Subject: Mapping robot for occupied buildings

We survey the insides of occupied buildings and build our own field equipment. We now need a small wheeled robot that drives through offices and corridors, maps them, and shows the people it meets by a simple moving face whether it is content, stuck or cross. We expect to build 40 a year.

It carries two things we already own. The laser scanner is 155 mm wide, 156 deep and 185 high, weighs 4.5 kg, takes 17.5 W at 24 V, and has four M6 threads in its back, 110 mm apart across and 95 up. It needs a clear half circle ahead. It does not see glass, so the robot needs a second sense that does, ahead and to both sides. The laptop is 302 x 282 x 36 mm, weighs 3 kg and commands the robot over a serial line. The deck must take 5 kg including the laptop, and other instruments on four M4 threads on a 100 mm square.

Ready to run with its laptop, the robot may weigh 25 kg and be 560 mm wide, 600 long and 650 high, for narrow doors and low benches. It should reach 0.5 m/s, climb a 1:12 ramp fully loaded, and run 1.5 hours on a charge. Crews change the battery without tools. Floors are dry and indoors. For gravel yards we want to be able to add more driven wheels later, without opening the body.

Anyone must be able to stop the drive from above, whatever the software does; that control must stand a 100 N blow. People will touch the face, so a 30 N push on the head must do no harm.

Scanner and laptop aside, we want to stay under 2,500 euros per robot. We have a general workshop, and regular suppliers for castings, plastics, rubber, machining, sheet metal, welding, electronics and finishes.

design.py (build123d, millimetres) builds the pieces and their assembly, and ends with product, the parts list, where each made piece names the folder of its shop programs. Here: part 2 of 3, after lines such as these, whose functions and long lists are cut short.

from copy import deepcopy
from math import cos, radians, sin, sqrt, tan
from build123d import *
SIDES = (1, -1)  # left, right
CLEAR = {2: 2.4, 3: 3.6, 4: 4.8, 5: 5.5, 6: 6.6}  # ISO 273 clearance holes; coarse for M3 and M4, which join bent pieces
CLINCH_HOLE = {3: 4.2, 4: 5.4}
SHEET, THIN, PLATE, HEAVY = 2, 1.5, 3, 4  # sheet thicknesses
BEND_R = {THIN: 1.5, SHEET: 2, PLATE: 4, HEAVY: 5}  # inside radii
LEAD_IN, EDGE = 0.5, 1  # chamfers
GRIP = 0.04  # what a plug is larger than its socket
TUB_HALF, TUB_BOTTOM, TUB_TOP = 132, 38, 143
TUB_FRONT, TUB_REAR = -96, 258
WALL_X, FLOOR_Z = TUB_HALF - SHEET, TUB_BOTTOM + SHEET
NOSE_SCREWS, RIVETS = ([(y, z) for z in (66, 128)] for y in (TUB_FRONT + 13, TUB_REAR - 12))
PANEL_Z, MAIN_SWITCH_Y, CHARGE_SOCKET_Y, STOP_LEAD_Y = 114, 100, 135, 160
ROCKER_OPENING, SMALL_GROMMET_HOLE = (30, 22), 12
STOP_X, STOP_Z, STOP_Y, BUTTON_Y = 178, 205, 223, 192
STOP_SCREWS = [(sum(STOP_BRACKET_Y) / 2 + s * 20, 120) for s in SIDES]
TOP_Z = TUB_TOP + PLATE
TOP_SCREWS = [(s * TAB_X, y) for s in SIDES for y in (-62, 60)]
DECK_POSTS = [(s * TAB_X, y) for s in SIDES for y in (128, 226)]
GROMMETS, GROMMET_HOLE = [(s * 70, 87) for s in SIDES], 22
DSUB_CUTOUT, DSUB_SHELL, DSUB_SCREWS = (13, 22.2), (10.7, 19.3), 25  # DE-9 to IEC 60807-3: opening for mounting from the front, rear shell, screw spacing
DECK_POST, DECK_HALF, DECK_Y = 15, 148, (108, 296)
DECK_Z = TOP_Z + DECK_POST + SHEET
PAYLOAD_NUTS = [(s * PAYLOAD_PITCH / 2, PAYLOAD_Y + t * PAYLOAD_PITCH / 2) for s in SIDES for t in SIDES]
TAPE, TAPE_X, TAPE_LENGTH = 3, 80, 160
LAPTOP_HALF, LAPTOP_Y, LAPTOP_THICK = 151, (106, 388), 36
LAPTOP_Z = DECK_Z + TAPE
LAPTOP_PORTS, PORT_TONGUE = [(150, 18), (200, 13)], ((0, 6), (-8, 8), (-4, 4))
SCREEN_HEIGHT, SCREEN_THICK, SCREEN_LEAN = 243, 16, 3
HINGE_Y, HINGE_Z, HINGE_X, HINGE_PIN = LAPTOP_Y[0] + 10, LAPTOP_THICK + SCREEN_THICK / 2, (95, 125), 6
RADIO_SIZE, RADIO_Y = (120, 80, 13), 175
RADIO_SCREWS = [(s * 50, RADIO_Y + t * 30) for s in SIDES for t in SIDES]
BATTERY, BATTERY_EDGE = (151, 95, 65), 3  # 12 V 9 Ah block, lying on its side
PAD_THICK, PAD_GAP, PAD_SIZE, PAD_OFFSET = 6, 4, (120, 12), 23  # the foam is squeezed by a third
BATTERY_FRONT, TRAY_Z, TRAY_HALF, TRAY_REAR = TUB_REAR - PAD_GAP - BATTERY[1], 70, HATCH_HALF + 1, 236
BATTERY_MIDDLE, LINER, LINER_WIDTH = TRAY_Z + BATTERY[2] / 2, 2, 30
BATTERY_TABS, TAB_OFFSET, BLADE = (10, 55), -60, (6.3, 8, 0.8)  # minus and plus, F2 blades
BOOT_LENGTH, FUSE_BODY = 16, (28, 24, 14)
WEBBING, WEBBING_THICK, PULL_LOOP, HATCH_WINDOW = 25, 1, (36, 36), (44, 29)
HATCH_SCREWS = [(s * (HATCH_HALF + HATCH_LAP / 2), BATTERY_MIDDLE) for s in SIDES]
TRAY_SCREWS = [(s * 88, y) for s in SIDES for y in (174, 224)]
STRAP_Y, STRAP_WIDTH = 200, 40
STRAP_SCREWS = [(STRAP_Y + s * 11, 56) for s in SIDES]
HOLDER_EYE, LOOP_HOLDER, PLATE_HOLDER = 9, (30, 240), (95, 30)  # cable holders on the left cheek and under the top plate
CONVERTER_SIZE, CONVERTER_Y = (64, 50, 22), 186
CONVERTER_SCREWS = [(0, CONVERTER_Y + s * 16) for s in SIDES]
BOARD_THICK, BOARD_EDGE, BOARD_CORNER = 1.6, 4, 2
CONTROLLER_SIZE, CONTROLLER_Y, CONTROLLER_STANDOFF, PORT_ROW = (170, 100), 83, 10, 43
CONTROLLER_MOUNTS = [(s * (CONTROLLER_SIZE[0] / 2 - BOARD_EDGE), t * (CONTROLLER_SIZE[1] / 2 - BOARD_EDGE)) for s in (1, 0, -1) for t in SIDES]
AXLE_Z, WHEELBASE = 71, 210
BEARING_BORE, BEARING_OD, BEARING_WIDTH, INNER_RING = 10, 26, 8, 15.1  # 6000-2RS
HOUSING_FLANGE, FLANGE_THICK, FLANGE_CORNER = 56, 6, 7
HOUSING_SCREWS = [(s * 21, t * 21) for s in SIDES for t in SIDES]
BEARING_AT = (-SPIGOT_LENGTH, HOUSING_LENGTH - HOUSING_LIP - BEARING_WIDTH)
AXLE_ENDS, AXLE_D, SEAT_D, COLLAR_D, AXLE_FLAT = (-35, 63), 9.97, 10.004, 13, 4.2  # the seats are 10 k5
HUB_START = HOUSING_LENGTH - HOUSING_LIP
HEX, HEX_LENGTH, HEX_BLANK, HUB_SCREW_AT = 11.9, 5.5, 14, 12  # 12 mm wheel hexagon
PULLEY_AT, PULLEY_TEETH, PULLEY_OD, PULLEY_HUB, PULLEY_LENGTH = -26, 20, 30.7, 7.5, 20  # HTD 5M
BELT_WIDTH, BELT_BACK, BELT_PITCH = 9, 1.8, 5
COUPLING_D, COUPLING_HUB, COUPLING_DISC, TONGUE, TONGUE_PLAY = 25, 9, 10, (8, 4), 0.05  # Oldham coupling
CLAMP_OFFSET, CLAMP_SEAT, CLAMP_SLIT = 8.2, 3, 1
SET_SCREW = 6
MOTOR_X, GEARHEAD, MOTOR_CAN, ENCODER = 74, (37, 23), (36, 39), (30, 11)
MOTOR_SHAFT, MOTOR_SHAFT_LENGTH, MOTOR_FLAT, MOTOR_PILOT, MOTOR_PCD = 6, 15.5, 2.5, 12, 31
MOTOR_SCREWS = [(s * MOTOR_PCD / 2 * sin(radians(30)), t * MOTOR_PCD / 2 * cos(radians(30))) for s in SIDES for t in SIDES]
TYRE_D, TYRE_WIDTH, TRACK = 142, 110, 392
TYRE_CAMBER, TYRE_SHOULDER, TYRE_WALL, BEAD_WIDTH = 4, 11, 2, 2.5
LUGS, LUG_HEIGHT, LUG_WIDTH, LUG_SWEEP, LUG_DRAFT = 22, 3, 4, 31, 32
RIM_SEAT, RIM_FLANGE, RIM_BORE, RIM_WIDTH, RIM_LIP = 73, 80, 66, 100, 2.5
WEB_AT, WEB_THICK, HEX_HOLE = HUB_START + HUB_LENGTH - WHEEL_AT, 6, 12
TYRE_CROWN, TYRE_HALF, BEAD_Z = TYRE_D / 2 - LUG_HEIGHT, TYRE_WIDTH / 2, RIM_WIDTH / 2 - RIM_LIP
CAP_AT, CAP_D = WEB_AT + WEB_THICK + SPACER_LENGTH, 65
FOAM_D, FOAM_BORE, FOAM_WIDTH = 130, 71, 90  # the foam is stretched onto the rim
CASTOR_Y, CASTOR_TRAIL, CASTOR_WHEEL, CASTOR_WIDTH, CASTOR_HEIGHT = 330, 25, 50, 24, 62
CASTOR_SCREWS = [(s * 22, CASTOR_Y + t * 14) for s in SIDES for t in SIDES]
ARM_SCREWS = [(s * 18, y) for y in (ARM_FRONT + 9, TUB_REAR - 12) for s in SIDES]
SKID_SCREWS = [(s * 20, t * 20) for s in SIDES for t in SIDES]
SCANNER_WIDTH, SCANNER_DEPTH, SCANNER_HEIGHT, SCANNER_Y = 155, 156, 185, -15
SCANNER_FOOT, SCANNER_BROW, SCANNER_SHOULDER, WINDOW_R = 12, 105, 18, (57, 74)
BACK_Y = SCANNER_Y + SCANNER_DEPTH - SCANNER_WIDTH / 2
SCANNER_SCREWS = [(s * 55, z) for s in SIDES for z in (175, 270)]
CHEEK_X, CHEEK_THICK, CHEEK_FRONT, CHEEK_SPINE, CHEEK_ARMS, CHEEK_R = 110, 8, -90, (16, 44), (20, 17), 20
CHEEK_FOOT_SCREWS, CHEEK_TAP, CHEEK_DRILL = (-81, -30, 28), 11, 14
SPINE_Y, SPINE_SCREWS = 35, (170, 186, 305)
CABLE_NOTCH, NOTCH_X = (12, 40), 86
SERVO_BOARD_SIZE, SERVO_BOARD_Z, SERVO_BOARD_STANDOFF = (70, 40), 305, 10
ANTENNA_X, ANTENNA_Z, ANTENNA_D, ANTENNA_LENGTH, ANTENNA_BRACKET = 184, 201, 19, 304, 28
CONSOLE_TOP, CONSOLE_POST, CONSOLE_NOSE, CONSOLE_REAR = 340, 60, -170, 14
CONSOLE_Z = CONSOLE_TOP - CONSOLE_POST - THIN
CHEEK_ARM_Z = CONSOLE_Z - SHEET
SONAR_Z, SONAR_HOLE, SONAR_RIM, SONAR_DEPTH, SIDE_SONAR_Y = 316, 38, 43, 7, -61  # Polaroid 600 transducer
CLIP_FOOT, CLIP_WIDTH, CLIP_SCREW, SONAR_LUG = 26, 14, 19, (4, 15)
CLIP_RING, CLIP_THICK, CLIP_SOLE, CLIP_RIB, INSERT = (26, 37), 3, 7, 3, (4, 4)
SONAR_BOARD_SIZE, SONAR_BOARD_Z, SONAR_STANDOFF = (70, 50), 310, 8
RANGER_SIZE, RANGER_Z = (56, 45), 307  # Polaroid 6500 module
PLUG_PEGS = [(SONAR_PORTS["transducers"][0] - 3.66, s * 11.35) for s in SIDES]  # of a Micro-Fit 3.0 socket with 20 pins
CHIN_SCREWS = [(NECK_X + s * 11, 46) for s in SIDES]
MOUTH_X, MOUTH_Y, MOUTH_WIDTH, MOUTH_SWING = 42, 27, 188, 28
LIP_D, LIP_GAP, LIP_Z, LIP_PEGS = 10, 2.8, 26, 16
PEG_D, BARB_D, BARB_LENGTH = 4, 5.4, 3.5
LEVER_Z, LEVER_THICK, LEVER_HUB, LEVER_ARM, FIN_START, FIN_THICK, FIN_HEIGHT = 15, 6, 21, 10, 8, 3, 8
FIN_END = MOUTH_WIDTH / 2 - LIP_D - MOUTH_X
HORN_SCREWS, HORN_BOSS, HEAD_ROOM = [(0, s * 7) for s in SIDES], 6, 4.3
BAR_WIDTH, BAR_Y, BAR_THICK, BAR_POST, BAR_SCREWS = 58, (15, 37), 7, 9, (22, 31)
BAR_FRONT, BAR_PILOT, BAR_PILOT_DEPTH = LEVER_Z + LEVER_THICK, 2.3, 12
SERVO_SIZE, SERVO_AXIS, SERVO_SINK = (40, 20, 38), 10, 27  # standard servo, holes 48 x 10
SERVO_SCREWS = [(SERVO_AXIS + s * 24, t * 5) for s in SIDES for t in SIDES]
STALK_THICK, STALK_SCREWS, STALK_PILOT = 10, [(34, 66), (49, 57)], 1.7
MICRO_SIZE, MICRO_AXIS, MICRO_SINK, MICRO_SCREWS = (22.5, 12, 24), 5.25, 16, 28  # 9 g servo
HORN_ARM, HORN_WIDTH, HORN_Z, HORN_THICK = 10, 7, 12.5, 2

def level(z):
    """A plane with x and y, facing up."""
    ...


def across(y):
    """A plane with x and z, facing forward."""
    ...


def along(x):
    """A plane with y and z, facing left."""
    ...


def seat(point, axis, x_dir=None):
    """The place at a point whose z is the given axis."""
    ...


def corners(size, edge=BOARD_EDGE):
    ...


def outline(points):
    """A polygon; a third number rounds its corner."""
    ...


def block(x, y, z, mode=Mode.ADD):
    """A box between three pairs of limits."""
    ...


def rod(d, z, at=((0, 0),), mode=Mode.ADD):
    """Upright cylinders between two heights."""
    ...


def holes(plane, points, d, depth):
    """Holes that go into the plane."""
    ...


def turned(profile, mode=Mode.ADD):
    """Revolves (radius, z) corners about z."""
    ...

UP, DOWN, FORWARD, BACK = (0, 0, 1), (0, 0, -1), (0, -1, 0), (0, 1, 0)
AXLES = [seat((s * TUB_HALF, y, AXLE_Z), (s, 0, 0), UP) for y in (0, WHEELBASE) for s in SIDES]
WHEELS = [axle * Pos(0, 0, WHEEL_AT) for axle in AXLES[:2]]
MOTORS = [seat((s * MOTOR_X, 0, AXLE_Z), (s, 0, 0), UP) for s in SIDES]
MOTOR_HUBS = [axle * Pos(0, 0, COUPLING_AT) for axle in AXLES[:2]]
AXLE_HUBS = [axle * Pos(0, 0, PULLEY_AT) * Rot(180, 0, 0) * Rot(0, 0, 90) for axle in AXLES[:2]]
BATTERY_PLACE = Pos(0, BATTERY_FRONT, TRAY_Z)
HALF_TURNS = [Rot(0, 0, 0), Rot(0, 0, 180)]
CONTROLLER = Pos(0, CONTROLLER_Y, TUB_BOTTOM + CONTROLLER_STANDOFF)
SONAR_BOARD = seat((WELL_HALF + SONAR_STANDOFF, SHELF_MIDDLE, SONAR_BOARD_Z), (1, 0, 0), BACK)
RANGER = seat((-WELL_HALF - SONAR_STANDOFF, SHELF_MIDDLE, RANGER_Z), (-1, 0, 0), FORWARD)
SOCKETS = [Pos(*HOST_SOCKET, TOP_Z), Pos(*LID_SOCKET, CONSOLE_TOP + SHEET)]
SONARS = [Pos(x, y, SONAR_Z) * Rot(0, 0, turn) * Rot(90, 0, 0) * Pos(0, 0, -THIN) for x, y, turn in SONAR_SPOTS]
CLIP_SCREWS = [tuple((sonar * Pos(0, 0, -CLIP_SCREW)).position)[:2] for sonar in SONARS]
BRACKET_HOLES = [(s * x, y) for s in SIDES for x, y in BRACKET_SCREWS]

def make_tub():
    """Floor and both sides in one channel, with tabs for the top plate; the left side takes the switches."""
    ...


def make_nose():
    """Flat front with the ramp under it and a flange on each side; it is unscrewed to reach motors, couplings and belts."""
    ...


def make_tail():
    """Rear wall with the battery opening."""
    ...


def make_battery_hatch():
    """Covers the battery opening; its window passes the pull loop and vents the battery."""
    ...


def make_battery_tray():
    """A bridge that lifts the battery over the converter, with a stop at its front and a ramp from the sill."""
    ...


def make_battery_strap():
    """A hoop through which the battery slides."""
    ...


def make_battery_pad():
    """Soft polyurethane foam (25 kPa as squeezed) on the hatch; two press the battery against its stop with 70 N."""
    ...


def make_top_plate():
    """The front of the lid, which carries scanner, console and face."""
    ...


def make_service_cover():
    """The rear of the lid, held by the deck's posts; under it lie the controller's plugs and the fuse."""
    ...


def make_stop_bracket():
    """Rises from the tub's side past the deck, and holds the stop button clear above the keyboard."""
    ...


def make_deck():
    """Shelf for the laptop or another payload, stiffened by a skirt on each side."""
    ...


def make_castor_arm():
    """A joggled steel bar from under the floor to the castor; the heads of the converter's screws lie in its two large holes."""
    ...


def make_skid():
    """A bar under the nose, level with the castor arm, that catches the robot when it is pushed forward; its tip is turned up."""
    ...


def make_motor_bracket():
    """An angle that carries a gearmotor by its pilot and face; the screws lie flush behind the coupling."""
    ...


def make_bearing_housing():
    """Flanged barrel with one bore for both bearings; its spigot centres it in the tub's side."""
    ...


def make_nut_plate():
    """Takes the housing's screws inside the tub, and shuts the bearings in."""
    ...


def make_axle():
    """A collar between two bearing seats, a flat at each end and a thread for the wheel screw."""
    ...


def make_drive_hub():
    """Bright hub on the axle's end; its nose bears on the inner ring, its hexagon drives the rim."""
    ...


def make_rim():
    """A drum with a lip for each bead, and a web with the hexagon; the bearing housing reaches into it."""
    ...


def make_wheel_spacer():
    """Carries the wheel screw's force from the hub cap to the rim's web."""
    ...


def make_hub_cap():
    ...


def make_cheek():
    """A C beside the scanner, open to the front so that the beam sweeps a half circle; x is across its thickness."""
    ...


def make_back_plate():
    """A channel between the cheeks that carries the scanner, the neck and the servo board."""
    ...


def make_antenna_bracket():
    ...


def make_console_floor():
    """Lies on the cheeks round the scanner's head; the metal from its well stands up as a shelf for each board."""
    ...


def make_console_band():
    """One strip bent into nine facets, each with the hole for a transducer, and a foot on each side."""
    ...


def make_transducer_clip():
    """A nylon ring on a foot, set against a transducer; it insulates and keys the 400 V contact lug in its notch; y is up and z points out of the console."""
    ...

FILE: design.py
def make_mouth_lever():
    """A hub on the servo's disc horn, and an arm whose fin stands between the lips."""
    with BuildPart() as lever:
        with BuildSketch():
            Circle(LEVER_HUB / 2)
            with Locations((FIN_END / 2, 0)):
                SlotCenterToCenter(FIN_END, LEVER_ARM)
            fillet(vertices().filter_by(lambda v: 0 < v.X < LEVER_HUB / 2 and abs(v.Y) > 1), 4)
        extrude(amount=LEVER_THICK)
        with BuildSketch(level(LEVER_THICK)):
            with Locations(((FIN_START + FIN_END) / 2, 0)):
                SlotOverall(FIN_END - FIN_START, FIN_THICK)
        extrude(amount=FIN_HEIGHT)
        top = level(LEVER_THICK)
        holes(top, [(0, 0)], HORN_BOSS, LEVER_THICK)
        holes(top, HORN_SCREWS, CLEAR[2], LEVER_THICK)
        holes(top, HORN_SCREWS, HEAD_ROOM, LEVER_THICK / 2)
    return lever.part


def make_tooth_bar():
    """The pale bar behind the lips, on a post between the servos; it holds the middle of the mouth."""
    with BuildPart() as bar:
        middle, height = sum(BAR_Y) / 2, BAR_Y[1] - BAR_Y[0]
        with BuildSketch(level(BAR_FRONT)):
            with Locations((0, middle)):
                RectangleRounded(BAR_WIDTH, height, 3)
        extrude(amount=-BAR_THICK)
        with BuildSketch():
            with Locations((0, middle)):
                RectangleRounded(BAR_POST, height, 2)
        extrude(amount=BAR_FRONT - BAR_THICK)
        holes(level(BAR_FRONT), [(s * LIP_PEGS, MOUTH_Y) for s in SIDES], PEG_D, BAR_THICK)
        rod(BAR_PILOT, (0, BAR_PILOT_DEPTH), [(0, y) for y in BAR_SCREWS], Mode.SUBTRACT)
    return bar.part


def make_lips():
    """A loop of round section in silicone of 30 Shore A, with a web in its middle and two barbed pegs that are pulled through the tooth bar."""
    with BuildPart() as lips:
        with BuildLine():
            radius = (LIP_D + LIP_GAP) / 2
            reach = MOUTH_WIDTH / 2 - LIP_D / 2 - radius
            path = Wire([Line((0, radius), (reach, radius)).edge(), ThreePointArc((reach, radius), (reach + radius, 0), (reach, -radius)).edge(), Line((reach, -radius), (0, -radius)).edge()])
        with BuildSketch(Plane.YZ):
            with Locations((radius, 0)):
                Circle(LIP_D / 2)
        sweep(path=path)
        mirror(about=Plane.YZ)
        block((-LIP_PEGS - 10, LIP_PEGS + 10), (-radius, radius), (-2.5, 2.5))
        pegs, neck = [(s * LIP_PEGS, 0) for s in SIDES], -LIP_D / 2 - BAR_THICK
        rod(PEG_D, (neck, 0), pegs)
        with Locations(*[(x, y, neck - BARB_LENGTH / 2) for x, y in pegs]):
            Cone(PEG_D / 2 - LEAD_IN, BARB_D / 2, BARB_LENGTH)
    return lips.part


# ---- Boards ----

def make_board(size, mounts=None):
    with BuildPart() as board:
        with BuildSketch():
            RectangleRounded(*size, BOARD_CORNER)
        extrude(amount=BOARD_THICK)
        holes(level(BOARD_THICK), mounts or corners(size), 3.2, BOARD_THICK)
    return board.part


def make_controller_board():
    return make_board(CONTROLLER_SIZE, CONTROLLER_MOUNTS)


def make_sonar_board():
    with BuildPart() as board:
        add(make_board(SONAR_BOARD_SIZE))
        holes(level(BOARD_THICK), PLUG_PEGS, 3, BOARD_THICK)
    return board.part


def make_servo_board():
    return make_board(SERVO_BOARD_SIZE)


# ---- Bought units ----

def make_scanner():
    """SICK PLS housing; the origin lies under the mirror's axis."""
    with BuildPart() as scanner:
        half, rear = SCANNER_WIDTH / 2, BACK_Y - SCANNER_Y
        with BuildSketch(level(SCANNER_FOOT)):
            Circle(half)
            with Locations((0, rear / 2)):
                Rectangle(SCANNER_WIDTH, rear)
        extrude(amount=SCANNER_HEIGHT - SCANNER_FOOT)
        foot = [(half, rear), (half, 22 - half, 22), (half / 2, -half, 90)]
        extrude(outline(foot + [(-p[0], *p[1:]) for p in foot[::-1]]), SCANNER_FOOT)
        gap = [(-half - 1, SCANNER_FOOT), (SCANNER_SHOULDER, SCANNER_FOOT), (SCANNER_SHOULDER, SCANNER_BROW), (-half - 1, SCANNER_BROW)]
        extrude(along(0) * outline(gap), half, both=True, mode=Mode.SUBTRACT)
        web = [(SCANNER_SHOULDER, SCANNER_FOOT), (SCANNER_SHOULDER, SCANNER_FOOT + 16), (SCANNER_SHOULDER - 4, SCANNER_FOOT + 5, 12), (SCANNER_SHOULDER - 22, SCANNER_FOOT)]
        for s in SIDES:
            extrude(along(s * half) * outline(web), -s * 7)
            with Locations((s * (half + 8), rear - 22, SCANNER_HEIGHT - 24)):
                Box(16, 26, 30)  # plug box
        rod(11, (SCANNER_HEIGHT - 50, SCANNER_HEIGHT - 30), [(s * NOTCH_X, rear - 22) for s in SIDES])
        holes(across(rear - 12), [(x, z - TOP_Z) for x, z in SCANNER_SCREWS], 6, 12)
        rod(12.2, (SCANNER_BROW, SCANNER_BROW + 10), mode=Mode.SUBTRACT)
    return scanner.part


def make_scanner_window():
    """The dark conical window, with its frame against the housing's shoulder."""
    with BuildPart() as window:
        low, high = WINDOW_R
        turned([(0, SCANNER_FOOT), (low, SCANNER_FOOT), (high - 2, SCANNER_BROW - 6), (high + 1, SCANNER_BROW - 5), (high + 1, SCANNER_BROW), (0, SCANNER_BROW)])
        block((-high - 2, high + 2), (SCANNER_SHOULDER, high + 2), (0, SCANNER_BROW), Mode.SUBTRACT)
        block((-70, 70), (SCANNER_SHOULDER - 3, SCANNER_SHOULDER), (SCANNER_FOOT, SCANNER_BROW))
        turned([(0, SCANNER_FOOT + 3), (low - 3, SCANNER_FOOT + 3), (high - 4, SCANNER_BROW), (0, SCANNER_BROW)], Mode.SUBTRACT)
    return window.part


def make_scanner_mirror():
    """The mirror at 45 degrees on its spindle."""
    with BuildPart() as rotor:
        rod(32, (SCANNER_BROW - 60, SCANNER_BROW - 2))
        extrude(along(0) * outline([(-17, SCANNER_BROW - 26), (17, SCANNER_BROW - 60), (-17, SCANNER_BROW - 60)]), 17, both=True, mode=Mode.SUBTRACT)
        rod(12, (SCANNER_BROW - 2, SCANNER_BROW + 9.9))
    return rotor.part


def make_laptop():
    with BuildPart() as laptop:
        front, rear = LAPTOP_Y
        with BuildSketch():
            with Locations((0, (front + rear) / 2)):
                RectangleRounded(2 * LAPTOP_HALF, rear - front, 5)
        extrude(amount=LAPTOP_THICK)
        chamfer(laptop.edges().group_by(Axis.Z)[-1], 1.5)
        keys = front + 100
        block((-137, 137), (keys - 57, keys + 57), (LAPTOP_THICK - 4, LAPTOP_THICK), Mode.SUBTRACT)
        with Locations((0, keys, LAPTOP_THICK - 2.5)):
            with GridLocations(19.4, 18.8, 14, 6):
                Box(16, 15.5, 4)
        block((-34, 34), (keys + 75, keys + 125), (LAPTOP_THICK - 1, LAPTOP_THICK), Mode.SUBTRACT)
        for s, (y, z) in zip(SIDES, LAPTOP_PORTS):  # a drive bay and a port in each side
            block((s * LAPTOP_HALF, s * (LAPTOP_HALF - 1)), (rear - 135, rear - 30), (8, 24), Mode.SUBTRACT)
            with Locations((s * LAPTOP_HALF, y, z)):
                Box(2 * PORT_TONGUE[0][1], *(2 * limits[1] - GRIP for limits in PORT_TONGUE[1:]), mode=Mode.SUBTRACT)
            knuckle = outline([(HINGE_Y - 7, LAPTOP_THICK), (HINGE_Y + 7, LAPTOP_THICK), (HINGE_Y + 7, HINGE_Z + 7, 6), (HINGE_Y - 7, HINGE_Z + 7, 6)])
            extrude(along(s * HINGE_X[0]) * knuckle, s * (HINGE_X[1] - HINGE_X[0]))
            with Locations(seat((s * sum(HINGE_X) / 2, HINGE_Y, HINGE_Z), (1, 0, 0))):
                Cylinder(HINGE_PIN / 2, HINGE_X[1] - HINGE_X[0] + 20)
    return laptop.part


def make_laptop_screen():
    """The raised lid, tight on the pins of its friction hinge; the origin lies on the hinge, and the display faces +y."""
    with BuildPart() as screen:
        r = SCREEN_THICK / 2
        shape = outline([(-r, -r, r - 0.1), (r, -r, r - 0.1), (r, SCREEN_HEIGHT - r, 2), (-r, SCREEN_HEIGHT - r, 5)])
        extrude(along(0) * shape, LAPTOP_HALF, both=True)
        block((-134, 134), (r - 1.5, r), (22, SCREEN_HEIGHT - 22), Mode.SUBTRACT)
        for s in SIDES:
            block((s * HINGE_X[0], s * HINGE_X[1]), (-r, r), (-r, r + 1), Mode.SUBTRACT)
            with Locations(seat((s * sum(HINGE_X) / 2, 0, 0), (1, 0, 0))):
                Cylinder((HINGE_PIN - GRIP) / 2, HINGE_X[1] - HINGE_X[0] + 21, mode=Mode.SUBTRACT)
    return screen.part


def make_fastening_tape():
    with BuildPart() as tape:
        block((-25, 25), (-TAPE_LENGTH / 2, TAPE_LENGTH / 2), (0, TAPE))
    return tape.part


def make_case(size, screws, d):
    """A bought unit in a plain case, with threads in its underside."""
    with BuildPart() as case:
        with BuildSketch():
            RectangleRounded(*size[:2], 4)
        extrude(amount=size[2])
        chamfer(case.edges().group_by(Axis.Z)[-1], 1)
        rod(d, (0, 8), screws, Mode.SUBTRACT)
    return case.part


def make_radio():
    return make_case(RADIO_SIZE, [(x, y - RADIO_Y) for x, y in RADIO_SCREWS], 3)


def make_converter():
    return make_case(CONVERTER_SIZE, [(x, y - CONVERTER_Y) for x, y in CONVERTER_SCREWS], 4)


def make_battery():
    """The origin lies under the middle of the face with the tabs."""
    with BuildPart() as battery:
        block((-BATTERY[0] / 2, BATTERY[0] / 2), (0, BATTERY[1]), (0, BATTERY[2]))
        fillet(battery.edges(), BATTERY_EDGE)
        with Locations(*[(TAB_OFFSET, -BLADE[1] / 2, z) for z in BATTERY_TABS]):
            Box(*BLADE)
    return battery.part


def make_pull_strap():
    """Webbing, drawn tight round the battery, with a loop for two fingers; the origin is the battery's."""
    with BuildPart() as strap:
        with BuildSketch(level(BATTERY[2] / 2)):
            for size, y, radius in ((PULL_LOOP, BATTERY[1] + WEBBING_THICK + PULL_LOOP[1] / 2, 12), (BATTERY[:2], BATTERY[1] / 2, BATTERY_EDGE)):
                with Locations((0, y)):
                    RectangleRounded(size[0] + 2 * WEBBING_THICK, size[1] + 2 * WEBBING_THICK, radius + WEBBING_THICK)
                    RectangleRounded(*size, radius, mode=Mode.SUBTRACT)
        extrude(amount=WEBBING / 2, both=True)
    return strap.part


def make_strap_liner():
    """Felt in the hoop: it just touches the battery, and gives way to a case that is 1 mm larger."""
    with BuildPart() as liner:
        foot, top, inside = TRAY_Z + 10, TRAY_Z + BATTERY[2], TRAY_HALF - LINER
        side = [(inside, top), (inside, foot), (TRAY_HALF, foot), (TRAY_HALF, top + LINER, BEND_R[SHEET])]
        extrude(across(STRAP_Y) * outline(side + [(-p[0], *p[1:]) for p in side[::-1]]), LINER_WIDTH / 2, both=True)
    return liner.part


def make_terminal_boot():
    """An insulated receptacle; the origin lies at the root of its blade."""
    with BuildPart() as boot:
        with BuildSketch(across(0)):
            RectangleRounded(BLADE[0] + 4, BLADE[2] + 4, 1.5)
        extrude(amount=BOOT_LENGTH)
        block((-BLADE[0] / 2, BLADE[0] / 2), (-BLADE[1] - 1, 0), ((GRIP - BLADE[2]) / 2, (BLADE[2] - GRIP) / 2), Mode.SUBTRACT)
    return boot.part


def make_fuse_holder():
    """The capped holder of a blade fuse, right behind its receptacle."""
    with BuildPart() as holder:
        add(make_terminal_boot())
        with BuildSketch(across(-BOOT_LENGTH)):
            RectangleRounded(FUSE_BODY[0], FUSE_BODY[2], 3)
        extrude(amount=FUSE_BODY[1])
    return holder.part


def make_antenna():
    with BuildPart() as antenna:
        r = ANTENNA_D / 2
        turned([(0, -30), (4, -30), (4, -14), (5, -14), (5, 0), (r + 1.5, 0), (r + 1.5, 22), (r, 25), (r, ANTENNA_LENGTH - 14), (r - 2.5, ANTENNA_LENGTH - 14), (r - 2.5, ANTENNA_LENGTH), (0, ANTENNA_LENGTH)])
    return antenna.part


def make_antenna_cap():
    with BuildPart() as cap:
        r = ANTENNA_D / 2
        bore = r - 2.5 - GRIP / 2
        turned([(bore, 0), (r - 0.5, 0), (r - 0.5, 16, 2), (0, 16), (0, 14), (bore, 14)])
    return cap.part


def make_transducer():
    with BuildPart() as transducer:
        face, rim = SONAR_HOLE / 2 - 0.2, SONAR_RIM / 2
        turned([(0, -SONAR_DEPTH), (face, -SONAR_DEPTH), (face, -2), (rim, -2), (rim, 0), (face, 0), (face, THIN), (face - 1.5, THIN), (face - 2, THIN - 0.5), (0, THIN - 0.5)])
        grille = [(r * cos(radians(360 * k / n)), r * sin(radians(360 * k / n))) for r, n in ((5, 6), (10, 12), (14.5, 18)) for k in range(n)]
        holes(level(THIN), grille, 2.2, 1.2)
        block((-SONAR_LUG[0] / 2, SONAR_LUG[0] / 2), (-3, SONAR_LUG[1]), (-SONAR_DEPTH - 3, -SONAR_DEPTH))
    return transducer.part


def make_ranging_module():
    with BuildPart() as module:
        add(make_board(RANGER_SIZE))
        block((-4, 18), (3, 11), (0, 6))
        block((-4, 18), (-11, -3), (0, 6))
        block((-20, -8), (-13, -1), (0, 13))
        rod(10, (0, 11), [(-14, 7)])
        block((21, 26), (-11, 11), (0, 8))
    return module.part


def make_gearmotor():
    with BuildPart() as motor:
        z = 0
        for d, length in (GEARHEAD, MOTOR_CAN, ENCODER):
            rod(d, (z - length, z))
            z -= length
        rod(MOTOR_PILOT, (0, PLATE - 0.5))
        rod(MOTOR_SHAFT + 0.04, (-8, PLATE), mode=Mode.SUBTRACT)
        holes(Plane.XY, MOTOR_SCREWS, 3, 6)
    return motor.part


def make_motor_shaft():
    with BuildPart() as shaft:
        rod(MOTOR_SHAFT - 0.02, (-7.9, MOTOR_SHAFT_LENGTH))
        chamfer(shaft.edges().sort_by(Axis.Z)[-1], 0.3)
        block((MOTOR_FLAT, MOTOR_SHAFT), (-3, 3), (PLATE, MOTOR_SHAFT_LENGTH), Mode.SUBTRACT)
    return shaft.part


def make_coupling_hub(bore, flat, turn):
    """Clamp hub of the Oldham coupling: a tongue along x, a slit along y, and a D-bore whose flat is turned from x by an angle."""
    with BuildPart() as hub:
        r, end = COUPLING_D / 2, COUPLING_HUB + TONGUE[1]
        turned([(0, 0), (r - LEAD_IN, 0), (r, LEAD_IN), (r, end), (0, end)])
        for s in SIDES:
            block((-r, r), (s * TONGUE[0] / 2, s * r), (COUPLING_HUB, end), Mode.SUBTRACT)
        with BuildSketch():
            Circle(bore / 2)
            with Locations(Rot(0, 0, turn) * Pos(flat + bore / 2, 0)):
                Rectangle(bore, bore, mode=Mode.SUBTRACT)
        extrude(amount=end, mode=Mode.SUBTRACT)
        block((-CLAMP_SLIT / 2, CLAMP_SLIT / 2), (0, r), (0, end), Mode.SUBTRACT)
        screw = [(CLAMP_OFFSET, COUPLING_HUB / 2)]
        holes(along(r), screw, 6, r - CLAMP_SEAT)
        holes(along(r), screw, 3.2, r)
        holes(along(0), screw, 3, r)
    return hub.part


def make_motor_hub():
    return make_coupling_hub(MOTOR_SHAFT, MOTOR_FLAT, 0)


def make_axle_hub():
    return make_coupling_hub(BEARING_BORE, AXLE_FLAT, -90)


def make_coupling_disc():
    """Slides on both tongues, and so takes up what the motor stands off the axle's line."""
    with BuildPart() as disc:
        r, half, depth = COUPLING_D / 2, (TONGUE[0] + TONGUE_PLAY) / 2, TONGUE[1] + 0.3
        rod(COUPLING_D, (TONGUE_PLAY, COUPLING_DISC - TONGUE_PLAY))
        block((-r, r), (-half, half), (0, depth), Mode.SUBTRACT)
        block((-half, half), (-r, r), (COUPLING_DISC - depth, COUPLING_DISC), Mode.SUBTRACT)
    return disc.part


def make_pulley():
    with BuildPart() as pulley:
        with BuildSketch(level(PULLEY_HUB)):
            Circle(PULLEY_OD / 2)
            with PolarLocations(PULLEY_OD / 2 - 0.6, PULLEY_TEETH):
                Circle(1.55, mode=Mode.SUBTRACT)
        extrude(amount=PULLEY_LENGTH - PULLEY_HUB)
        rod(23, (0, PULLEY_HUB))
        for z in (PULLEY_HUB, PULLEY_LENGTH - 1):
            rod(36, (z, z + 1))
        rod(BEARING_BORE, (0, PULLEY_LENGTH), mode=Mode.SUBTRACT)
        holes(along(11.5), [(0, PULLEY_HUB / 2)], 4, 11.5)
    return pulley.part


def make_belt():
    """The teeth that lie in the pulleys are left off"""
    with BuildPart() as belt:
        with BuildSketch(along(0)):
            SlotCenterToCenter(WHEELBASE, PULLEY_OD + 2 * BELT_BACK)
            SlotCenterToCenter(WHEELBASE, PULLEY_OD, mode=Mode.SUBTRACT)
            with GridLocations(BELT_PITCH, PULLEY_OD - 0.6, WHEELBASE // BELT_PITCH - 5, 2):
                Circle(1.5)
        extrude(amount=BELT_WIDTH / 2, both=True)
    return belt.part


def make_bearing_ring(bore, outside):
    with BuildPart() as ring:
        turned([(bore / 2, 0.3), (bore / 2 + 0.3, 0), (outside / 2 - 0.3, 0), (outside / 2, 0.3), (outside / 2, BEARING_WIDTH - 0.3), (outside / 2 - 0.3, BEARING_WIDTH),
                (bore / 2 + 0.3, BEARING_WIDTH), (bore / 2, BEARING_WIDTH - 0.3)])
    return ring.part


def tyre_section(side, crown, shoulder):
    """A section through the tyre: the corners of one side from the axis out, an arched crown, and the other side."""
    with BuildSketch(Plane.XZ) as section:
        with BuildLine():
            r, z = side[-1]
            Polyline(*[(a, -b) for a, b in side[::-1]], *side)
            ThreePointArc((r, z), (crown, 0), (r, -z))
        make_face()
        fillet(vertices().group_by(Axis.X)[-1], shoulder)
    return section.sketch


def tyre_outside():
    """The carcass with its two staggered rows of chevron lugs, before it is hollowed."""
    rise, lip = TYRE_HALF * tan(radians(LUG_SWEEP)) / 2, RIM_FLANGE / 2 + 0.5
    with BuildPart() as lug:
        revolve(tyre_section([(TYRE_CROWN - 14, TYRE_HALF), (TYRE_D / 2 - TYRE_CAMBER, TYRE_HALF - 1)], TYRE_D / 2, TYRE_SHOULDER - 2), Axis.Z)
        top, root = TYRE_D / 2 + 0.5, LUG_WIDTH / 2 + 2 * LUG_HEIGHT * tan(radians(LUG_DRAFT))
        flank = [(lip, root), (top - 2 * LUG_HEIGHT, root), (top, LUG_WIDTH / 2)]
        run = Vector(0, 2 * rise, TYRE_HALF + 2)
        extrude(Pos(0, -rise, -1) * outline(flank + [(x, -y) for x, y in flank[::-1]]), run.length, dir=run, mode=Mode.INTERSECT)
    with BuildPart() as tyre:
        wall = [(0, BEAD_Z), (lip, BEAD_Z), (lip + 5, TYRE_HALF - 1), (TYRE_CROWN - TYRE_CAMBER, TYRE_HALF - 3)]
        revolve(tyre_section(wall, TYRE_CROWN, TYRE_SHOULDER), Axis.Z)
        rows = (lug.part, lug.part.mirror(Plane.XY))
        add([deepcopy(rows[k % 2]).rotate(Axis.Z, 180 * k / LUGS) for k in range(2 * LUGS)])
    return tyre.part


def tyre_inside():
    """The hollow of the tyre, with the opening through both beads."""
    with BuildPart() as room:
        lip, crown = RIM_FLANGE / 2 + 1.5, TYRE_CROWN - TYRE_WALL
        wall = [(0, BEAD_Z - BEAD_WIDTH), (lip, BEAD_Z - BEAD_WIDTH), (lip + 5.3, TYRE_HALF - 1.2 - TYRE_WALL), (crown - TYRE_CAMBER + 0.3, TYRE_HALF - 2.8 - TYRE_WALL)]
        revolve(tyre_section(wall, crown, TYRE_SHOULDER - TYRE_WALL), Axis.Z)
        rod(RIM_SEAT, (-TYRE_HALF - 5, TYRE_HALF + 5))
    return room.part


def make_tyre():
    with BuildPart() as tyre:
        add(tyre_outside())
        add(tyre_inside(), mode=Mode.SUBTRACT)
    return tyre.part


def make_tyre_insert():
    """The foam that fills a tyre from bead to bead and carries its load."""
    with BuildPart() as insert:
        side = [(FOAM_BORE / 2, FOAM_WIDTH / 2), (FOAM_D / 2, FOAM_WIDTH / 2, TYRE_SHOULDER)]
        turned(side + [(p[0], -p[1], *p[2:]) for p in side[::-1]])
    return insert.part


def make_castor_plate():
    """The origin of the castor's plate and fork lies on the floor under the swivel."""
    with BuildPart() as plate:
        with BuildSketch(level(CASTOR_HEIGHT)):
            RectangleRounded(56, 40, 5)
        extrude(amount=-2)
        rod(32, (CASTOR_HEIGHT - 5, CASTOR_HEIGHT))
        turned([(0, CASTOR_HEIGHT - 5), (4, CASTOR_HEIGHT - 5), (4, CASTOR_HEIGHT - 10.1), (7, CASTOR_HEIGHT - 10.1), (7, CASTOR_HEIGHT - 11), (0, CASTOR_HEIGHT - 11)])
        holes(level(CASTOR_HEIGHT), [(x, y - CASTOR_Y) for x, y in CASTOR_SCREWS], CLEAR[4], 2)
    return plate.part


def make_castor_fork():
    with BuildPart() as fork:
        top, r, inside = CASTOR_HEIGHT - 8, CASTOR_WHEEL / 2, CASTOR_WIDTH / 2 + 0.2
        leg = outline([(-15, top), (-12, top - 10), (CASTOR_TRAIL - 6, r - 8, 6), (CASTOR_TRAIL + 9, r - 4, 6), (17, top)])
        extrude(along(0) * leg, inside + 2, both=True)
        block((-inside, inside), (-20, 50), (0, top - 2), Mode.SUBTRACT)
        rod(31, (top - 2, CASTOR_HEIGHT - 5.05))
        rod(8.1, (top - 2, CASTOR_HEIGHT), mode=Mode.SUBTRACT)
        with Locations(seat((0, CASTOR_TRAIL, r), (1, 0, 0))):
            Cylinder(3, 2 * inside + 7)
    return fork.part


def make_castor_wheel():
    with BuildPart() as wheel:
        r, half = CASTOR_WHEEL / 2, CASTOR_WIDTH / 2
        side = [(3.05, half), (7, half), (8, half - 3), (r - 9, half - 3), (r - 8, half - 1), (r, half - 1, 4)]
        turned(side + [(p[0], -p[1], *p[2:]) for p in side[::-1]])
    return wheel.part


def make_mouth_servo():
    """The origin lies on the output axis, under the lugs."""
    with BuildPart() as servo:
        length, width, height = SERVO_SIZE
        with BuildSketch(level(-SERVO_SINK)):
            with Locations((SERVO_AXIS, 0)):
                RectangleRounded(length, width, 1.5)
        extrude(amount=height - 2)
        with BuildSketch():
            with Locations((SERVO_AXIS, 0)):
                RectangleRounded(length + 14, width - 2, 1.5)
        extrude(amount=2.5)
        rod(13, (0, height - SERVO_SINK))
        rod(6, (3, LEVER_Z), mode=Mode.SUBTRACT)
        holes(level(2.5), SERVO_SCREWS, 4.2, 2.5)
    return servo.part


def make_mouth_horn():
    with BuildPart() as horn:
        rod(5.9, (3.1, LEVER_Z + 2))
        rod(20, (LEVER_Z - 3.5, LEVER_Z))
        holes(level(LEVER_Z), HORN_SCREWS, 2, 3.5)
    return horn.part


def make_brow_servo():
    """The origin lies on the output axis, under the lugs."""
    with BuildPart() as servo:
        length, width, height = MICRO_SIZE
        with BuildSketch(level(-MICRO_SINK)):
            with Locations((MICRO_AXIS, 0)):
                RectangleRounded(length, width, 1)
        extrude(amount=height - 1.5)
        with BuildSketch():
            with Locations((MICRO_AXIS, 0)):
                RectangleRounded(length + 10, width, 1)
        extrude(amount=2.5)
        rod(11.5, (0, 10.5))
        rod(4.8, (3, HORN_Z), mode=Mode.SUBTRACT)
        holes(level(2.5), [(MICRO_AXIS + s * MICRO_SCREWS / 2, 0) for s in SIDES], CLEAR[2], 2.5)
    return servo.part


def make_brow_horn():
    with BuildPart() as horn:
        rod(4.7, (3.1, HORN_Z))
        rod(6.8, (10.7, HORN_Z))
        with BuildSketch(level(HORN_Z)):
            with Locations((HORN_ARM / 2, 0)):
                SlotCenterToCenter(HORN_ARM, HORN_WIDTH)
        extrude(amount=HORN_THICK)
        holes(level(HORN_Z + HORN_THICK), [(0, 0)], 2, 7)
    return horn.part


def make_dsub_socket():
    """DE-9 panel socket with two threaded posts; the panel's face is z = 0."""
    with BuildPart() as socket:
        block((-6.2, 6.2), (-15.4, 15.4), (0, 1))
        with BuildSketch():
            RectangleRounded(8, 16, 2.5)
        extrude(amount=7)
        with BuildSketch():
            RectangleRounded(*DSUB_SHELL, 2.5)
        extrude(amount=-4.5)
        block((-2, 2), (-6.5, 6.5), (-7, 0))  # solder cups
        posts = [(0, s * DSUB_SCREWS / 2) for s in SIDES]
        rod(5, (0, 6), posts)
        rod(3, (0, 6), posts, Mode.SUBTRACT)
    return socket.part


def make_dsub_plug(height):
    """DE-9 plug in its hood, as it stands on its socket."""
    with BuildPart() as plug:
        hood = outline([(-16, 1), (16, 1), (16, height * 0.5, 4), (8, height, 3), (-8, height, 3), (-16, height * 0.5, 4)])
        extrude(along(0) * hood, 8, both=True)
        with BuildSketch(level(1)):
            RectangleRounded(8 - GRIP, 16 - GRIP, 2.5 - GRIP / 2)
        extrude(amount=6.2, mode=Mode.SUBTRACT)
        rod(5.4, (1, 6.2), [(0, s * DSUB_SCREWS / 2) for s in SIDES], Mode.SUBTRACT)
    return plug.part


def make_card_adapter():
    """Serial card in the laptop's right side, with the scanner's plug hanging from it; x runs into the laptop."""
    with BuildPart() as adapter:
        shape = outline([(0, 12), (-36, 14, 4), (-46, 4, 4), (-42, -38, 4), (-14, -26, 4), (-14, -12), (0, -12)])
        extrude(across(0) * shape, 9, both=True)
        block(*PORT_TONGUE)
    return adapter.part


def make_laptop_plug():
    """Angled serial plug on the laptop's left side; x runs out of the laptop."""
    with BuildPart() as plug:
        extrude(outline([(0, -20), (14, -20, 3), (14, 16, 3), (0, 16)]), 8, both=True)
        block((-PORT_TONGUE[0][1], 0), *PORT_TONGUE[1:])
    return plug.part


def make_grommet(hole, panel):
    with BuildPart() as grommet:
        r = hole / 2
        turned([(r - 2, -panel - 1.5), (r, -panel - 1.5), (r + 0.8, -panel), (r, -panel), (r, 0), (r + 2, 0), (r + 2, 1.5, 1), (r - 2, 1.5)])
    return grommet.part


def make_cable_holder():
    """A self-adhesive base with its tie, which is drawn as one eye along y"""
    with BuildPart() as holder:
        block((-9.5, 9.5), (-9.5, 9.5), (0, 3))
        with BuildSketch(across(0)):
            with Locations((0, 3 + HOLDER_EYE / 2)):
                Circle(HOLDER_EYE / 2 + 1)
                Circle(HOLDER_EYE / 2, mode=Mode.SUBTRACT)
        extrude(amount=1.8, both=True)
    return holder.part


def make_rocker_switch():
    """Snaps into its opening; it has two 6.3 mm blades."""
    with BuildPart() as switch:
        x, y = (side / 2 - 0.1 for side in ROCKER_OPENING)
        block((-x - 1.5, x + 1.5), (-y - 1.5, y + 1.5), (0, 2))
        block((-x, x), (-y, y), (-20, 0))
        extrude(across(0) * outline([(-12, 2), (12, 2), (12, 7), (-12, 2.5)]), 9, both=True)
        for s in SIDES:
            block((s * 6.6, s * 7.4), (-3.15, 3.15), (-30, -20))
            extrude(across(0) * outline([(s * x, -SHEET), (s * (x + 0.6), -SHEET), (s * x, -9)]), 3, both=True)
    return switch.part


def make_panel_part(profile):
    """A round part for a panel, whose face is z = 0."""
    with BuildPart() as part:
        turned(profile)
    return part.part


def make_stop_switch():
    return make_panel_part([(0, -28), (6.5, -28), (6.5, -14), (8, -14), (8, 0), (10, 0), (10, 5), (6, 5), (6, 10), (12, 10), (12, 17, 3), (0, 18)])


def make_motors_button():
    return make_panel_part([(0, -22), (4.5, -22), (4.5, -13), (6, -13), (6, 0), (7.5, 0), (7.5, 3), (4.5, 3), (4.5, 6, 1), (0, 6)])


def make_charge_socket():
    return make_panel_part([(0, -13), (3.25, -13), (3.25, -8), (4, -8), (4, 0), (5, 0), (5, 2), (2.85, 2), (2.85, -7), (1, -7), (1, 0), (0, 0)])


# ---- Standard parts ----

def hex_socket(z, across_flats, depth):
    with Locations((0, 0, z - depth)):
        add(Solid.extrude(Face(Wire.make_polygon([(across_flats / sqrt(3) * cos(radians(60 * k)), across_flats / sqrt(3) * sin(radians(60 * k))) for k in range(6)])), (0, 0, depth)), mode=Mode.SUBTRACT)


def make_button_screw(d, length):
    """ISO 7380"""
    head, height, key = {3: (5.7, 1.65, 2), 4: (7.6, 2.2, 2.5), 5: (9.5, 2.75, 3), 6: (10.5, 3.3, 4)}[d]
    with BuildPart() as screw:
        turned([(0, -length), (0.39 * d, -length), (d / 2, 0.12 * d - length), (d / 2, 0), (head / 2, 0), (head / 2, 0.2 * height), (0.38 * head, 0.68 * height), (0.21 * head, height), (0, height)])
        hex_socket(height, key, 0.6 * height)
    return screw.part


def make_cap_screw(d, length):
    """ISO 4762"""
    head, key = {3: (5.5, 2.5), 5: (8.5, 4)}[d]
    with BuildPart() as screw:
        turned([(0, -length), (0.38 * d, -length), (d / 2, 0.12 * d - length), (d / 2, 0), (head / 2, 0), (head / 2, 0.9 * d), (head / 2 - 0.4, d), (0, d)])
        hex_socket(d, key, d / 2)
    return screw.part


def make_countersunk_screw(length):
    """ISO 10642 M3"""
    with BuildPart() as screw:
        turned([(0, -length), (1.2, -length), (1.5, 0.3 - length), (1.5, -1.86), (3.36, 0), (0, 0)])
        hex_socket(0, 2, 1.3)
    return screw.part


def make_thumb_screw(length):
    """DIN 464 M4"""
    with BuildPart() as screw:
        turned([(0, -length), (1.55, -length), (2, 0.5 - length), (2, 0), (4, 0), (4, 6), (8, 6), (8, 9.5, 0.5), (0, 9.5)])
        holes(level(9.5), [tuple(place.position)[:2] for place in PolarLocations(8.2, 24)], 1, 3.5)
    return screw.part


def make_insert():
    """Heat-set insert M3"""
    with BuildPart() as insert:
        turned([(1.5, 0), (INSERT[0] / 2, 0), (INSERT[0] / 2, -INSERT[1]), (1.5, -INSERT[1])])
    return insert.part


def make_pan_screw(d, length, pointed=False):
    """ISO 7045, or with a point the tapping screw of that head."""
    head, height = {2: (4, 1.6), 2.2: (4.2, 1.8), 2.9: (5.5, 2.4)}[d]
    tip = [(0.1 * d, -length), (d / 2, 0.8 * d - length)] if pointed else [(0.38 * d, -length), (d / 2, 0.12 * d - length)]
    with BuildPart() as screw:
        turned([(0, -length), *tip, (d / 2, 0), (head / 2, 0), (head / 2, 0.5 * height), (0.32 * head, height), (0, height)])
        with Locations((0, 0, height)):
            Box(0.5 * head, 0.12 * head, height, mode=Mode.SUBTRACT)
            Box(0.12 * head, 0.5 * head, height, mode=Mode.SUBTRACT)
    return screw.part


def make_set_screw():
    """ISO 4026 M4"""
    with BuildPart() as screw:
        turned([(0, -SET_SCREW), (1.55, -SET_SCREW), (2, 0.5 - SET_SCREW), (2, 0), (0, 0)])
        hex_socket(0, 2, 2.3)
    return screw.part


def make_thin_nut(d):
    """ISO 4035"""
    with BuildPart() as nut:
        with BuildSketch():
            RegularPolygon({8: 13, 10: 16, 12: 18, 16: 24}[d] / 2, 6, major_radius=False)
            Circle(d / 2, mode=Mode.SUBTRACT)
        extrude(amount=d / 2)
    return nut.part


def make_clinch_nut(d):
    body, height = {3: (6.3, 1.5), 4: (7.9, 2)}[d]
    with BuildPart() as nut:
        turned([(d / 2, -0.9), (CLINCH_HOLE[d] / 2, -0.9), (CLINCH_HOLE[d] / 2, 0), (body / 2, 0), (body / 2, height), (d / 2, height)])
    return nut.part


def make_standoff(length):
    with BuildPart() as standoff:
        turned([(1.5, 0), (CLINCH_HOLE[3] / 2, 0), (CLINCH_HOLE[3] / 2, length), (1.5, length)])
    return standoff.part


def make_hex_post(length, stud):
    """M4 spacer with a stud below and a thread above."""
    with BuildPart() as post:
        with BuildSketch():
            RegularPolygon(3.5, 6, major_radius=False, rotation=30)
        extrude(amount=length)
        rod(4, (-stud, 0))
        holes(level(length), [(0, 0)], 4, 9)
    return post.part


def make_rivet():
    with BuildPart() as rivet:
        head = [(1.5, 0), (2.6, 0), (2.1, 1.1), (1, 1.7), (0, 1.8)]
        turned(head + [(r, -2 * SHEET - z) for r, z in head[::-1]])
    return rivet.part


if __name__ == "__main__":
    m3 = {length: make_button_screw(3, length) for length in (6, 8, 10, 16)}
    m4 = {length: make_button_screw(4, length) for length in (6, 8, 10, 12, 16)}
    nut3, nut4, set_screw, rivet = make_clinch_nut(3), make_clinch_nut(4), make_set_screw(), make_rivet()
    long_standoff, short_standoff = make_standoff(CONTROLLER_STANDOFF), make_standoff(SONAR_STANDOFF)
    tapping, small_tapping = make_pan_screw(2.9, 13, True), make_pan_screw(2.2, 9.5, True)
    on_flat = lambda z, flat=AXLE_FLAT: seat((flat + SET_SCREW, 0, z), (1, 0, 0))
    on_side = lambda y, z, depth=0: seat((TUB_HALF - depth, y, z), (-1 if depth else 1, 0, 0), BACK)
    copies = lambda piece, places: [place * piece for place in places]
    on_board = lambda board, size, z: [board * Pos(x, y, z) for x, y in corners(size)]
    cheek_outside, lid_z = CHEEK_X + CHEEK_THICK / 2, CONSOLE_TOP + SHEET
    holders = [seat((cheek_outside, *LOOP_HOLDER), (1, 0, 0), UP), seat((*PLATE_HOLDER, TUB_TOP), DOWN, (1, 0, 0))]
    minus_tab, plus_tab = (BATTERY_PLACE * Pos(TAB_OFFSET, 0, z) for z in BATTERY_TABS)
    clamp_screw = seat((CLAMP_SEAT, CLAMP_OFFSET, COUPLING_HUB / 2), (1, 0, 0))
    scanner, castor = Pos(0, SCANNER_Y, TOP_Z), Pos(0, CASTOR_Y, 0)
    belt_x = TUB_HALF + PULLEY_AT + (PULLEY_HUB + PULLEY_LENGTH) / 2
    chin_screws = [(s * x, y) for s in SIDES for x, y in CHIN_SCREWS]
    stalk_screws = [(s * x, y) for s in SIDES for x, y in STALK_SCREWS]

    assembly = Compound(children=[
        Pos() * make_tub(),  # Tub-1
        Pos() * make_nose(),  # Nose-1

        *copies(nut3, [seat((s * (WALL_X - SHEET), y, z), (-s, 0, 0)) for s in SIDES for y, z in NOSE_SCREWS]),  # Nose nut
        *copies(m3[8], [seat((s * TUB_HALF, y, z), (s, 0, 0)) for s in SIDES for y, z in NOSE_SCREWS]),  # Nose screw
        Pos() * make_tail(),  # Tail-1
        *copies(rivet, [seat((s * TUB_HALF, y, z), (s, 0, 0)) for s in SIDES for y, z in RIVETS]),  # Rivet
        *copies(nut4, [seat((x, y, TUB_TOP - SHEET), DOWN) for x, y in TOP_SCREWS + DECK_POSTS]),  # Tab nut
        *copies(nut4, [Pos(x, y, FLOOR_Z + SHEET * (k > 1)) for k, (x, y) in enumerate(ARM_SCREWS)]),  # Arm nut
        *copies(nut4, [Pos(x, y, FLOOR_Z) for x, y in SKID_SCREWS]),  # Skid nut
        *copies(nut4, [seat((x, TUB_REAR - SHEET, z), FORWARD) for x, z in HATCH_SCREWS]),  # Hatch nut
        *copies(long_standoff, [CONTROLLER * Pos(x, y, -CONTROLLER_STANDOFF) for x, y in CONTROLLER_MOUNTS]),  # Controller standoff

        *copies(make_bearing_housing(), AXLES),  # Bearing housing
        *copies(make_bearing_ring(INNER_RING + 0.1, BEARING_OD), [axle * Pos(0, 0, z) for axle in AXLES for z in BEARING_AT]),  # Outer ring
        *copies(make_bearing_ring(BEARING_BORE, INNER_RING), [axle * Pos(0, 0, z) for axle in AXLES for z in BEARING_AT]),  # Inner ring
        *copies(make_axle(), AXLES),  # Axle
        *copies(make_nut_plate(), [axle * Pos(0, 0, -SHEET - PLATE) for axle in AXLES]),  # Nut plate
        *copies(m4[12], [axle * Pos(x, y, FLANGE_THICK) for axle in AXLES for x, y in HOUSING_SCREWS]),  # Housing screw
        *copies(make_drive_hub(), [axle * Pos(0, 0, HUB_START) for axle in AXLES]),  # Drive hub
        *copies(set_screw, [axle * on_flat(HUB_START + HUB_SCREW_AT) for axle in AXLES]),  # Hub set screw
        *copies(make_pulley(), [axle * Pos(0, 0, PULLEY_AT) for axle in AXLES]),  # Pulley
        *copies(set_screw, [axle * on_flat(PULLEY_AT + PULLEY_HUB / 2) for axle in AXLES]),  # Pulley set screw
        *copies(make_belt(), [Pos(s * belt_x, WHEELBASE / 2, AXLE_Z) for s in SIDES]),  # Belt
        *copies(make_motor_hub(), MOTOR_HUBS),  # Motor hub
        *copies(make_coupling_disc(), [hub * Pos(0, 0, COUPLING_HUB) for hub in MOTOR_HUBS]),  # Coupling disc
        *copies(make_axle_hub(), AXLE_HUBS),  # Axle hub
        *copies(make_cap_screw(3, 10), [hub * clamp_screw for pair in zip(MOTOR_HUBS, AXLE_HUBS) for hub in pair]),  # Clamp screw
        *copies(make_motor_bracket(), HALF_TURNS),  # Motor bracket
        *copies(nut4, [Pos(x, y, FLOOR_Z + PLATE) for x, y in BRACKET_HOLES]),  # Bracket nut
        *copies(m4[8], [seat((x, y, TUB_BOTTOM), DOWN) for x, y in BRACKET_HOLES]),  # Bracket screw
        *copies(make_gearmotor(), MOTORS),  # Gearmotor
        *copies(make_motor_shaft(), MOTORS),  # Motor shaft
        *copies(make_countersunk_screw(8), [motor * Pos(x, y, PLATE - 0.04) for motor in MOTORS for x, y in MOTOR_SCREWS]),  # Motor screw

        *copies(make_rim(), WHEELS),  # Rim
        *copies(make_tyre(), [seat((s * TRACK / 2, 0, AXLE_Z), (1, 0, 0), UP) for s in SIDES]),  # Tyre
        *copies(make_tyre_insert(), WHEELS),  # Tyre insert
        *copies(make_wheel_spacer(), [wheel * Pos(0, 0, WEB_AT + WEB_THICK) for wheel in WHEELS]),  # Wheel spacer
        *copies(make_hub_cap(), [wheel * Pos(0, 0, CAP_AT) for wheel in WHEELS]),  # Hub cap
        *copies(make_cap_screw(5, 60), [wheel * Pos(0, 0, CAP_AT + SHEET) for wheel in WHEELS]),  # Wheel screw

        Pos() * make_skid(),  # Skid-1
        *copies(m4[10], [seat((x, y, TUB_BOTTOM - HEAVY), DOWN) for x, y in SKID_SCREWS]),  # Skid screw
        Pos() * make_castor_arm(),  # Castor arm-1
        *copies(m4[10], [seat((x, y, TUB_BOTTOM - HEAVY), DOWN) for x, y in ARM_SCREWS]),  # Arm screw
        castor * make_castor_plate(),  # Castor plate-1
        castor * make_castor_fork(),  # Castor fork-1
        seat((0, CASTOR_Y + CASTOR_TRAIL, CASTOR_WHEEL / 2), (1, 0, 0)) * make_castor_wheel(),  # Castor wheel-1
        *copies(m4[6], [seat((x, y, CASTOR_HEIGHT - 2), DOWN) for x, y in CASTOR_SCREWS]),  # Castor screw

        CONTROLLER * make_controller_board(),  # Controller board-1
        *copies(m3[6], [CONTROLLER * Pos(x, y, BOARD_THICK) for x, y in CONTROLLER_MOUNTS]),  # Controller screw
        Pos(0, CONVERTER_Y, FLOOR_Z) * make_converter(),  # Converter-1
        *copies(m4[8], [seat((x, y, TUB_BOTTOM), DOWN) for x, y in CONVERTER_SCREWS]),  # Converter screw
        Pos() * make_battery_tray(),  # Battery tray-1
        *copies(nut4, [Pos(x, y, FLOOR_Z + SHEET) for x, y in TRAY_SCREWS]),  # Tray nut
        *copies(m4[8], [seat((x, y, TUB_BOTTOM), DOWN) for x, y in TRAY_SCREWS]),  # Tray screw
        Pos() * make_battery_strap(),  # Battery strap-1
        Pos() * make_strap_liner(),  # Strap liner-1
        *copies(nut3, [seat((s * (TRAY_HALF - SHEET), y, z), (-s, 0, 0)) for s in SIDES for y, z in STRAP_SCREWS]),  # Strap nut
        *copies(m3[6], [seat((s * (TRAY_HALF + SHEET), y, z), (s, 0, 0)) for s in SIDES for y, z in STRAP_SCREWS]),  # Strap screw
        BATTERY_PLACE * make_battery(),  # Battery-1
        BATTERY_PLACE * make_pull_strap(),  # Pull strap-1
        plus_tab * make_fuse_holder(),  # Fuse holder-1
        minus_tab * make_terminal_boot(),  # Terminal boot-1
        Pos() * make_battery_hatch(),  # Battery hatch-1
        *copies(make_battery_pad(), [seat((0, TUB_REAR, BATTERY_MIDDLE + s * PAD_OFFSET), FORWARD, (1, 0, 0)) for s in SIDES]),  # Battery pad
        *copies(make_thumb_screw(10), [seat((x, TUB_REAR + SHEET, z), BACK) for x, z in HATCH_SCREWS]),  # Hatch screw
        on_side(MAIN_SWITCH_Y, PANEL_Z) * make_rocker_switch(),  # Main switch-1
        on_side(CHARGE_SOCKET_Y, PANEL_Z) * make_charge_socket(),  # Charge socket-1
        on_side(CHARGE_SOCKET_Y, PANEL_Z, SHEET) * make_thin_nut(8),  # Charge socket nut-1
        on_side(STOP_LEAD_Y, PANEL_Z) * make_grommet(SMALL_GROMMET_HOLE, SHEET),  # Side grommet-1
        Pos() * make_stop_bracket(),  # Stop bracket-1
        *copies(nut4, [on_side(y, z, SHEET) for y, z in STOP_SCREWS]),  # Stop bracket nut
        *copies(m4[8], [seat((TUB_HALF + PLATE, y, z), (1, 0, 0)) for y, z in STOP_SCREWS]),  # Stop bracket screw
        Pos(STOP_X, STOP_Y, STOP_Z) * make_stop_switch(),  # Stop switch-1
        seat((STOP_X, STOP_Y, STOP_Z - PLATE), DOWN, BACK) * make_thin_nut(16),  # Stop switch nut-1
        Pos(STOP_X, BUTTON_Y, STOP_Z) * make_motors_button(),  # Motors button-1
        seat((STOP_X, BUTTON_Y, STOP_Z - PLATE), DOWN, BACK) * make_thin_nut(12),  # Motors button nut-1

        Pos() * make_top_plate(),  # Top plate-1
        *copies(m4[8], [Pos(x, y, TOP_Z) for x, y in TOP_SCREWS]),  # Top screw
        *copies(make_grommet(GROMMET_HOLE, PLATE), [Pos(x, y, TOP_Z) for x, y in GROMMETS]),  # Grommet
        *copies(make_cable_holder(), holders),  # Cable holder
        Pos() * make_service_cover(),  # Service cover-1
        Pos(0, RADIO_Y, TOP_Z) * make_radio(),  # Radio-1
        *copies(m3[8], [seat((x, y, TUB_TOP), DOWN) for x, y in RADIO_SCREWS]),  # Radio screw
        *copies(make_dsub_socket(), SOCKETS),  # Serial socket
        *copies(m3[6], [socket * seat((0, s * DSUB_SCREWS / 2, -thick), DOWN) for socket, thick in zip(SOCKETS, (PLATE, SHEET)) for s in SIDES]),  # Socket screw
        SOCKETS[0] * make_dsub_plug(38),  # Host plug-1
        SOCKETS[1] * make_dsub_plug(48),  # Sonar plug-1
        *copies(make_hex_post(DECK_POST, 8), [Pos(x, y, TOP_Z) for x, y in DECK_POSTS]),  # Deck post
        Pos() * make_deck(),  # Deck-1
        *copies(nut4, [seat((x, y, DECK_Z - SHEET), DOWN) for x, y in PAYLOAD_NUTS]),  # Payload nut
        *copies(m4[8], [Pos(x, y, DECK_Z) for x, y in DECK_POSTS]),  # Deck screw
        *copies(make_fastening_tape(), [Pos(s * TAPE_X, sum(DECK_Y) / 2, DECK_Z) for s in SIDES]),  # Fastening tape
        Pos(0, 0, LAPTOP_Z) * make_laptop(),  # Laptop-1
        Pos(0, HINGE_Y, LAPTOP_Z + HINGE_Z) * Rot(SCREEN_LEAN, 0, 0) * make_laptop_screen(),  # Laptop screen-1
        Pos(-LAPTOP_HALF, LAPTOP_PORTS[1][0], LAPTOP_Z + LAPTOP_PORTS[1][1]) * make_card_adapter(),  # Card adapter-1
        Pos(LAPTOP_HALF, LAPTOP_PORTS[0][0], LAPTOP_Z + LAPTOP_PORTS[0][1]) * make_laptop_plug(),  # Laptop plug-1

        *copies(make_cheek(), [Pos(s * CHEEK_X, 0, 0) for s in SIDES]),  # Cheek
        *copies(m4[12], [seat((s * CHEEK_X, y, TUB_TOP), DOWN) for s in SIDES for y in CHEEK_FOOT_SCREWS]),  # Cheek screw
        Pos() * make_back_plate(),  # Back plate-1
        *copies(nut4, [seat((s * (cheek_outside - CHEEK_THICK - PLATE), SPINE_Y, z), (-s, 0, 0)) for s in SIDES for z in SPINE_SCREWS]),  # Spine nut
        *copies(m4[16], [seat((s * (cheek_outside + PLATE * (z < ANTENNA_Z)), SPINE_Y, z), (s, 0, 0)) for s in SIDES for z in SPINE_SCREWS]),  # Spine screw
        scanner * make_scanner(),  # Scanner-1
        scanner * make_scanner_window(),  # Scanner window-1
        scanner * make_scanner_mirror(),  # Scanner mirror-1
        *copies(make_button_screw(6, 12), [seat((x, BACK_Y + PLATE, z), BACK) for x, z in SCANNER_SCREWS]),  # Scanner screw
        *copies(make_antenna_bracket(), [Pos(0, SPINE_Y, 0) * turn for turn in HALF_TURNS]),  # Antenna bracket
        *copies(make_antenna(), [Pos(s * ANTENNA_X, SPINE_Y, ANTENNA_Z) for s in SIDES]),  # Antenna
        *copies(make_antenna_cap(), [Pos(s * ANTENNA_X, SPINE_Y, ANTENNA_Z + ANTENNA_LENGTH - 14) for s in SIDES]),  # Antenna cap
        *copies(make_thin_nut(10), [seat((s * ANTENNA_X, SPINE_Y, ANTENNA_Z - PLATE), DOWN) for s in SIDES]),  # Antenna nut

        Pos() * make_console_floor(),  # Console floor-1
        Pos() * make_console_band(),  # Console band-1
        *copies(make_transducer(), SONARS),  # Transducer
        *copies(make_transducer_clip(), SONARS),  # Transducer clip
        *copies(make_insert(), [seat((x, y, CONSOLE_Z), DOWN) for x, y in CLIP_SCREWS]),  # Clip insert
        *copies(m3[6], [seat((x, y, CHEEK_ARM_Z), DOWN) for x, y in CLIP_SCREWS]),  # Clip screw
        *copies(short_standoff, on_board(SONAR_BOARD, SONAR_BOARD_SIZE, -SONAR_STANDOFF) + on_board(RANGER, RANGER_SIZE, -SONAR_STANDOFF)),  # Shelf standoff
        SONAR_BOARD * make_sonar_board(),  # Sonar board-1
        RANGER * make_ranging_module(),  # Ranging module-1
        *copies(m3[6], on_board(SONAR_BOARD, SONAR_BOARD_SIZE, BOARD_THICK) + on_board(RANGER, RANGER_SIZE, BOARD_THICK)),  # Shelf screw
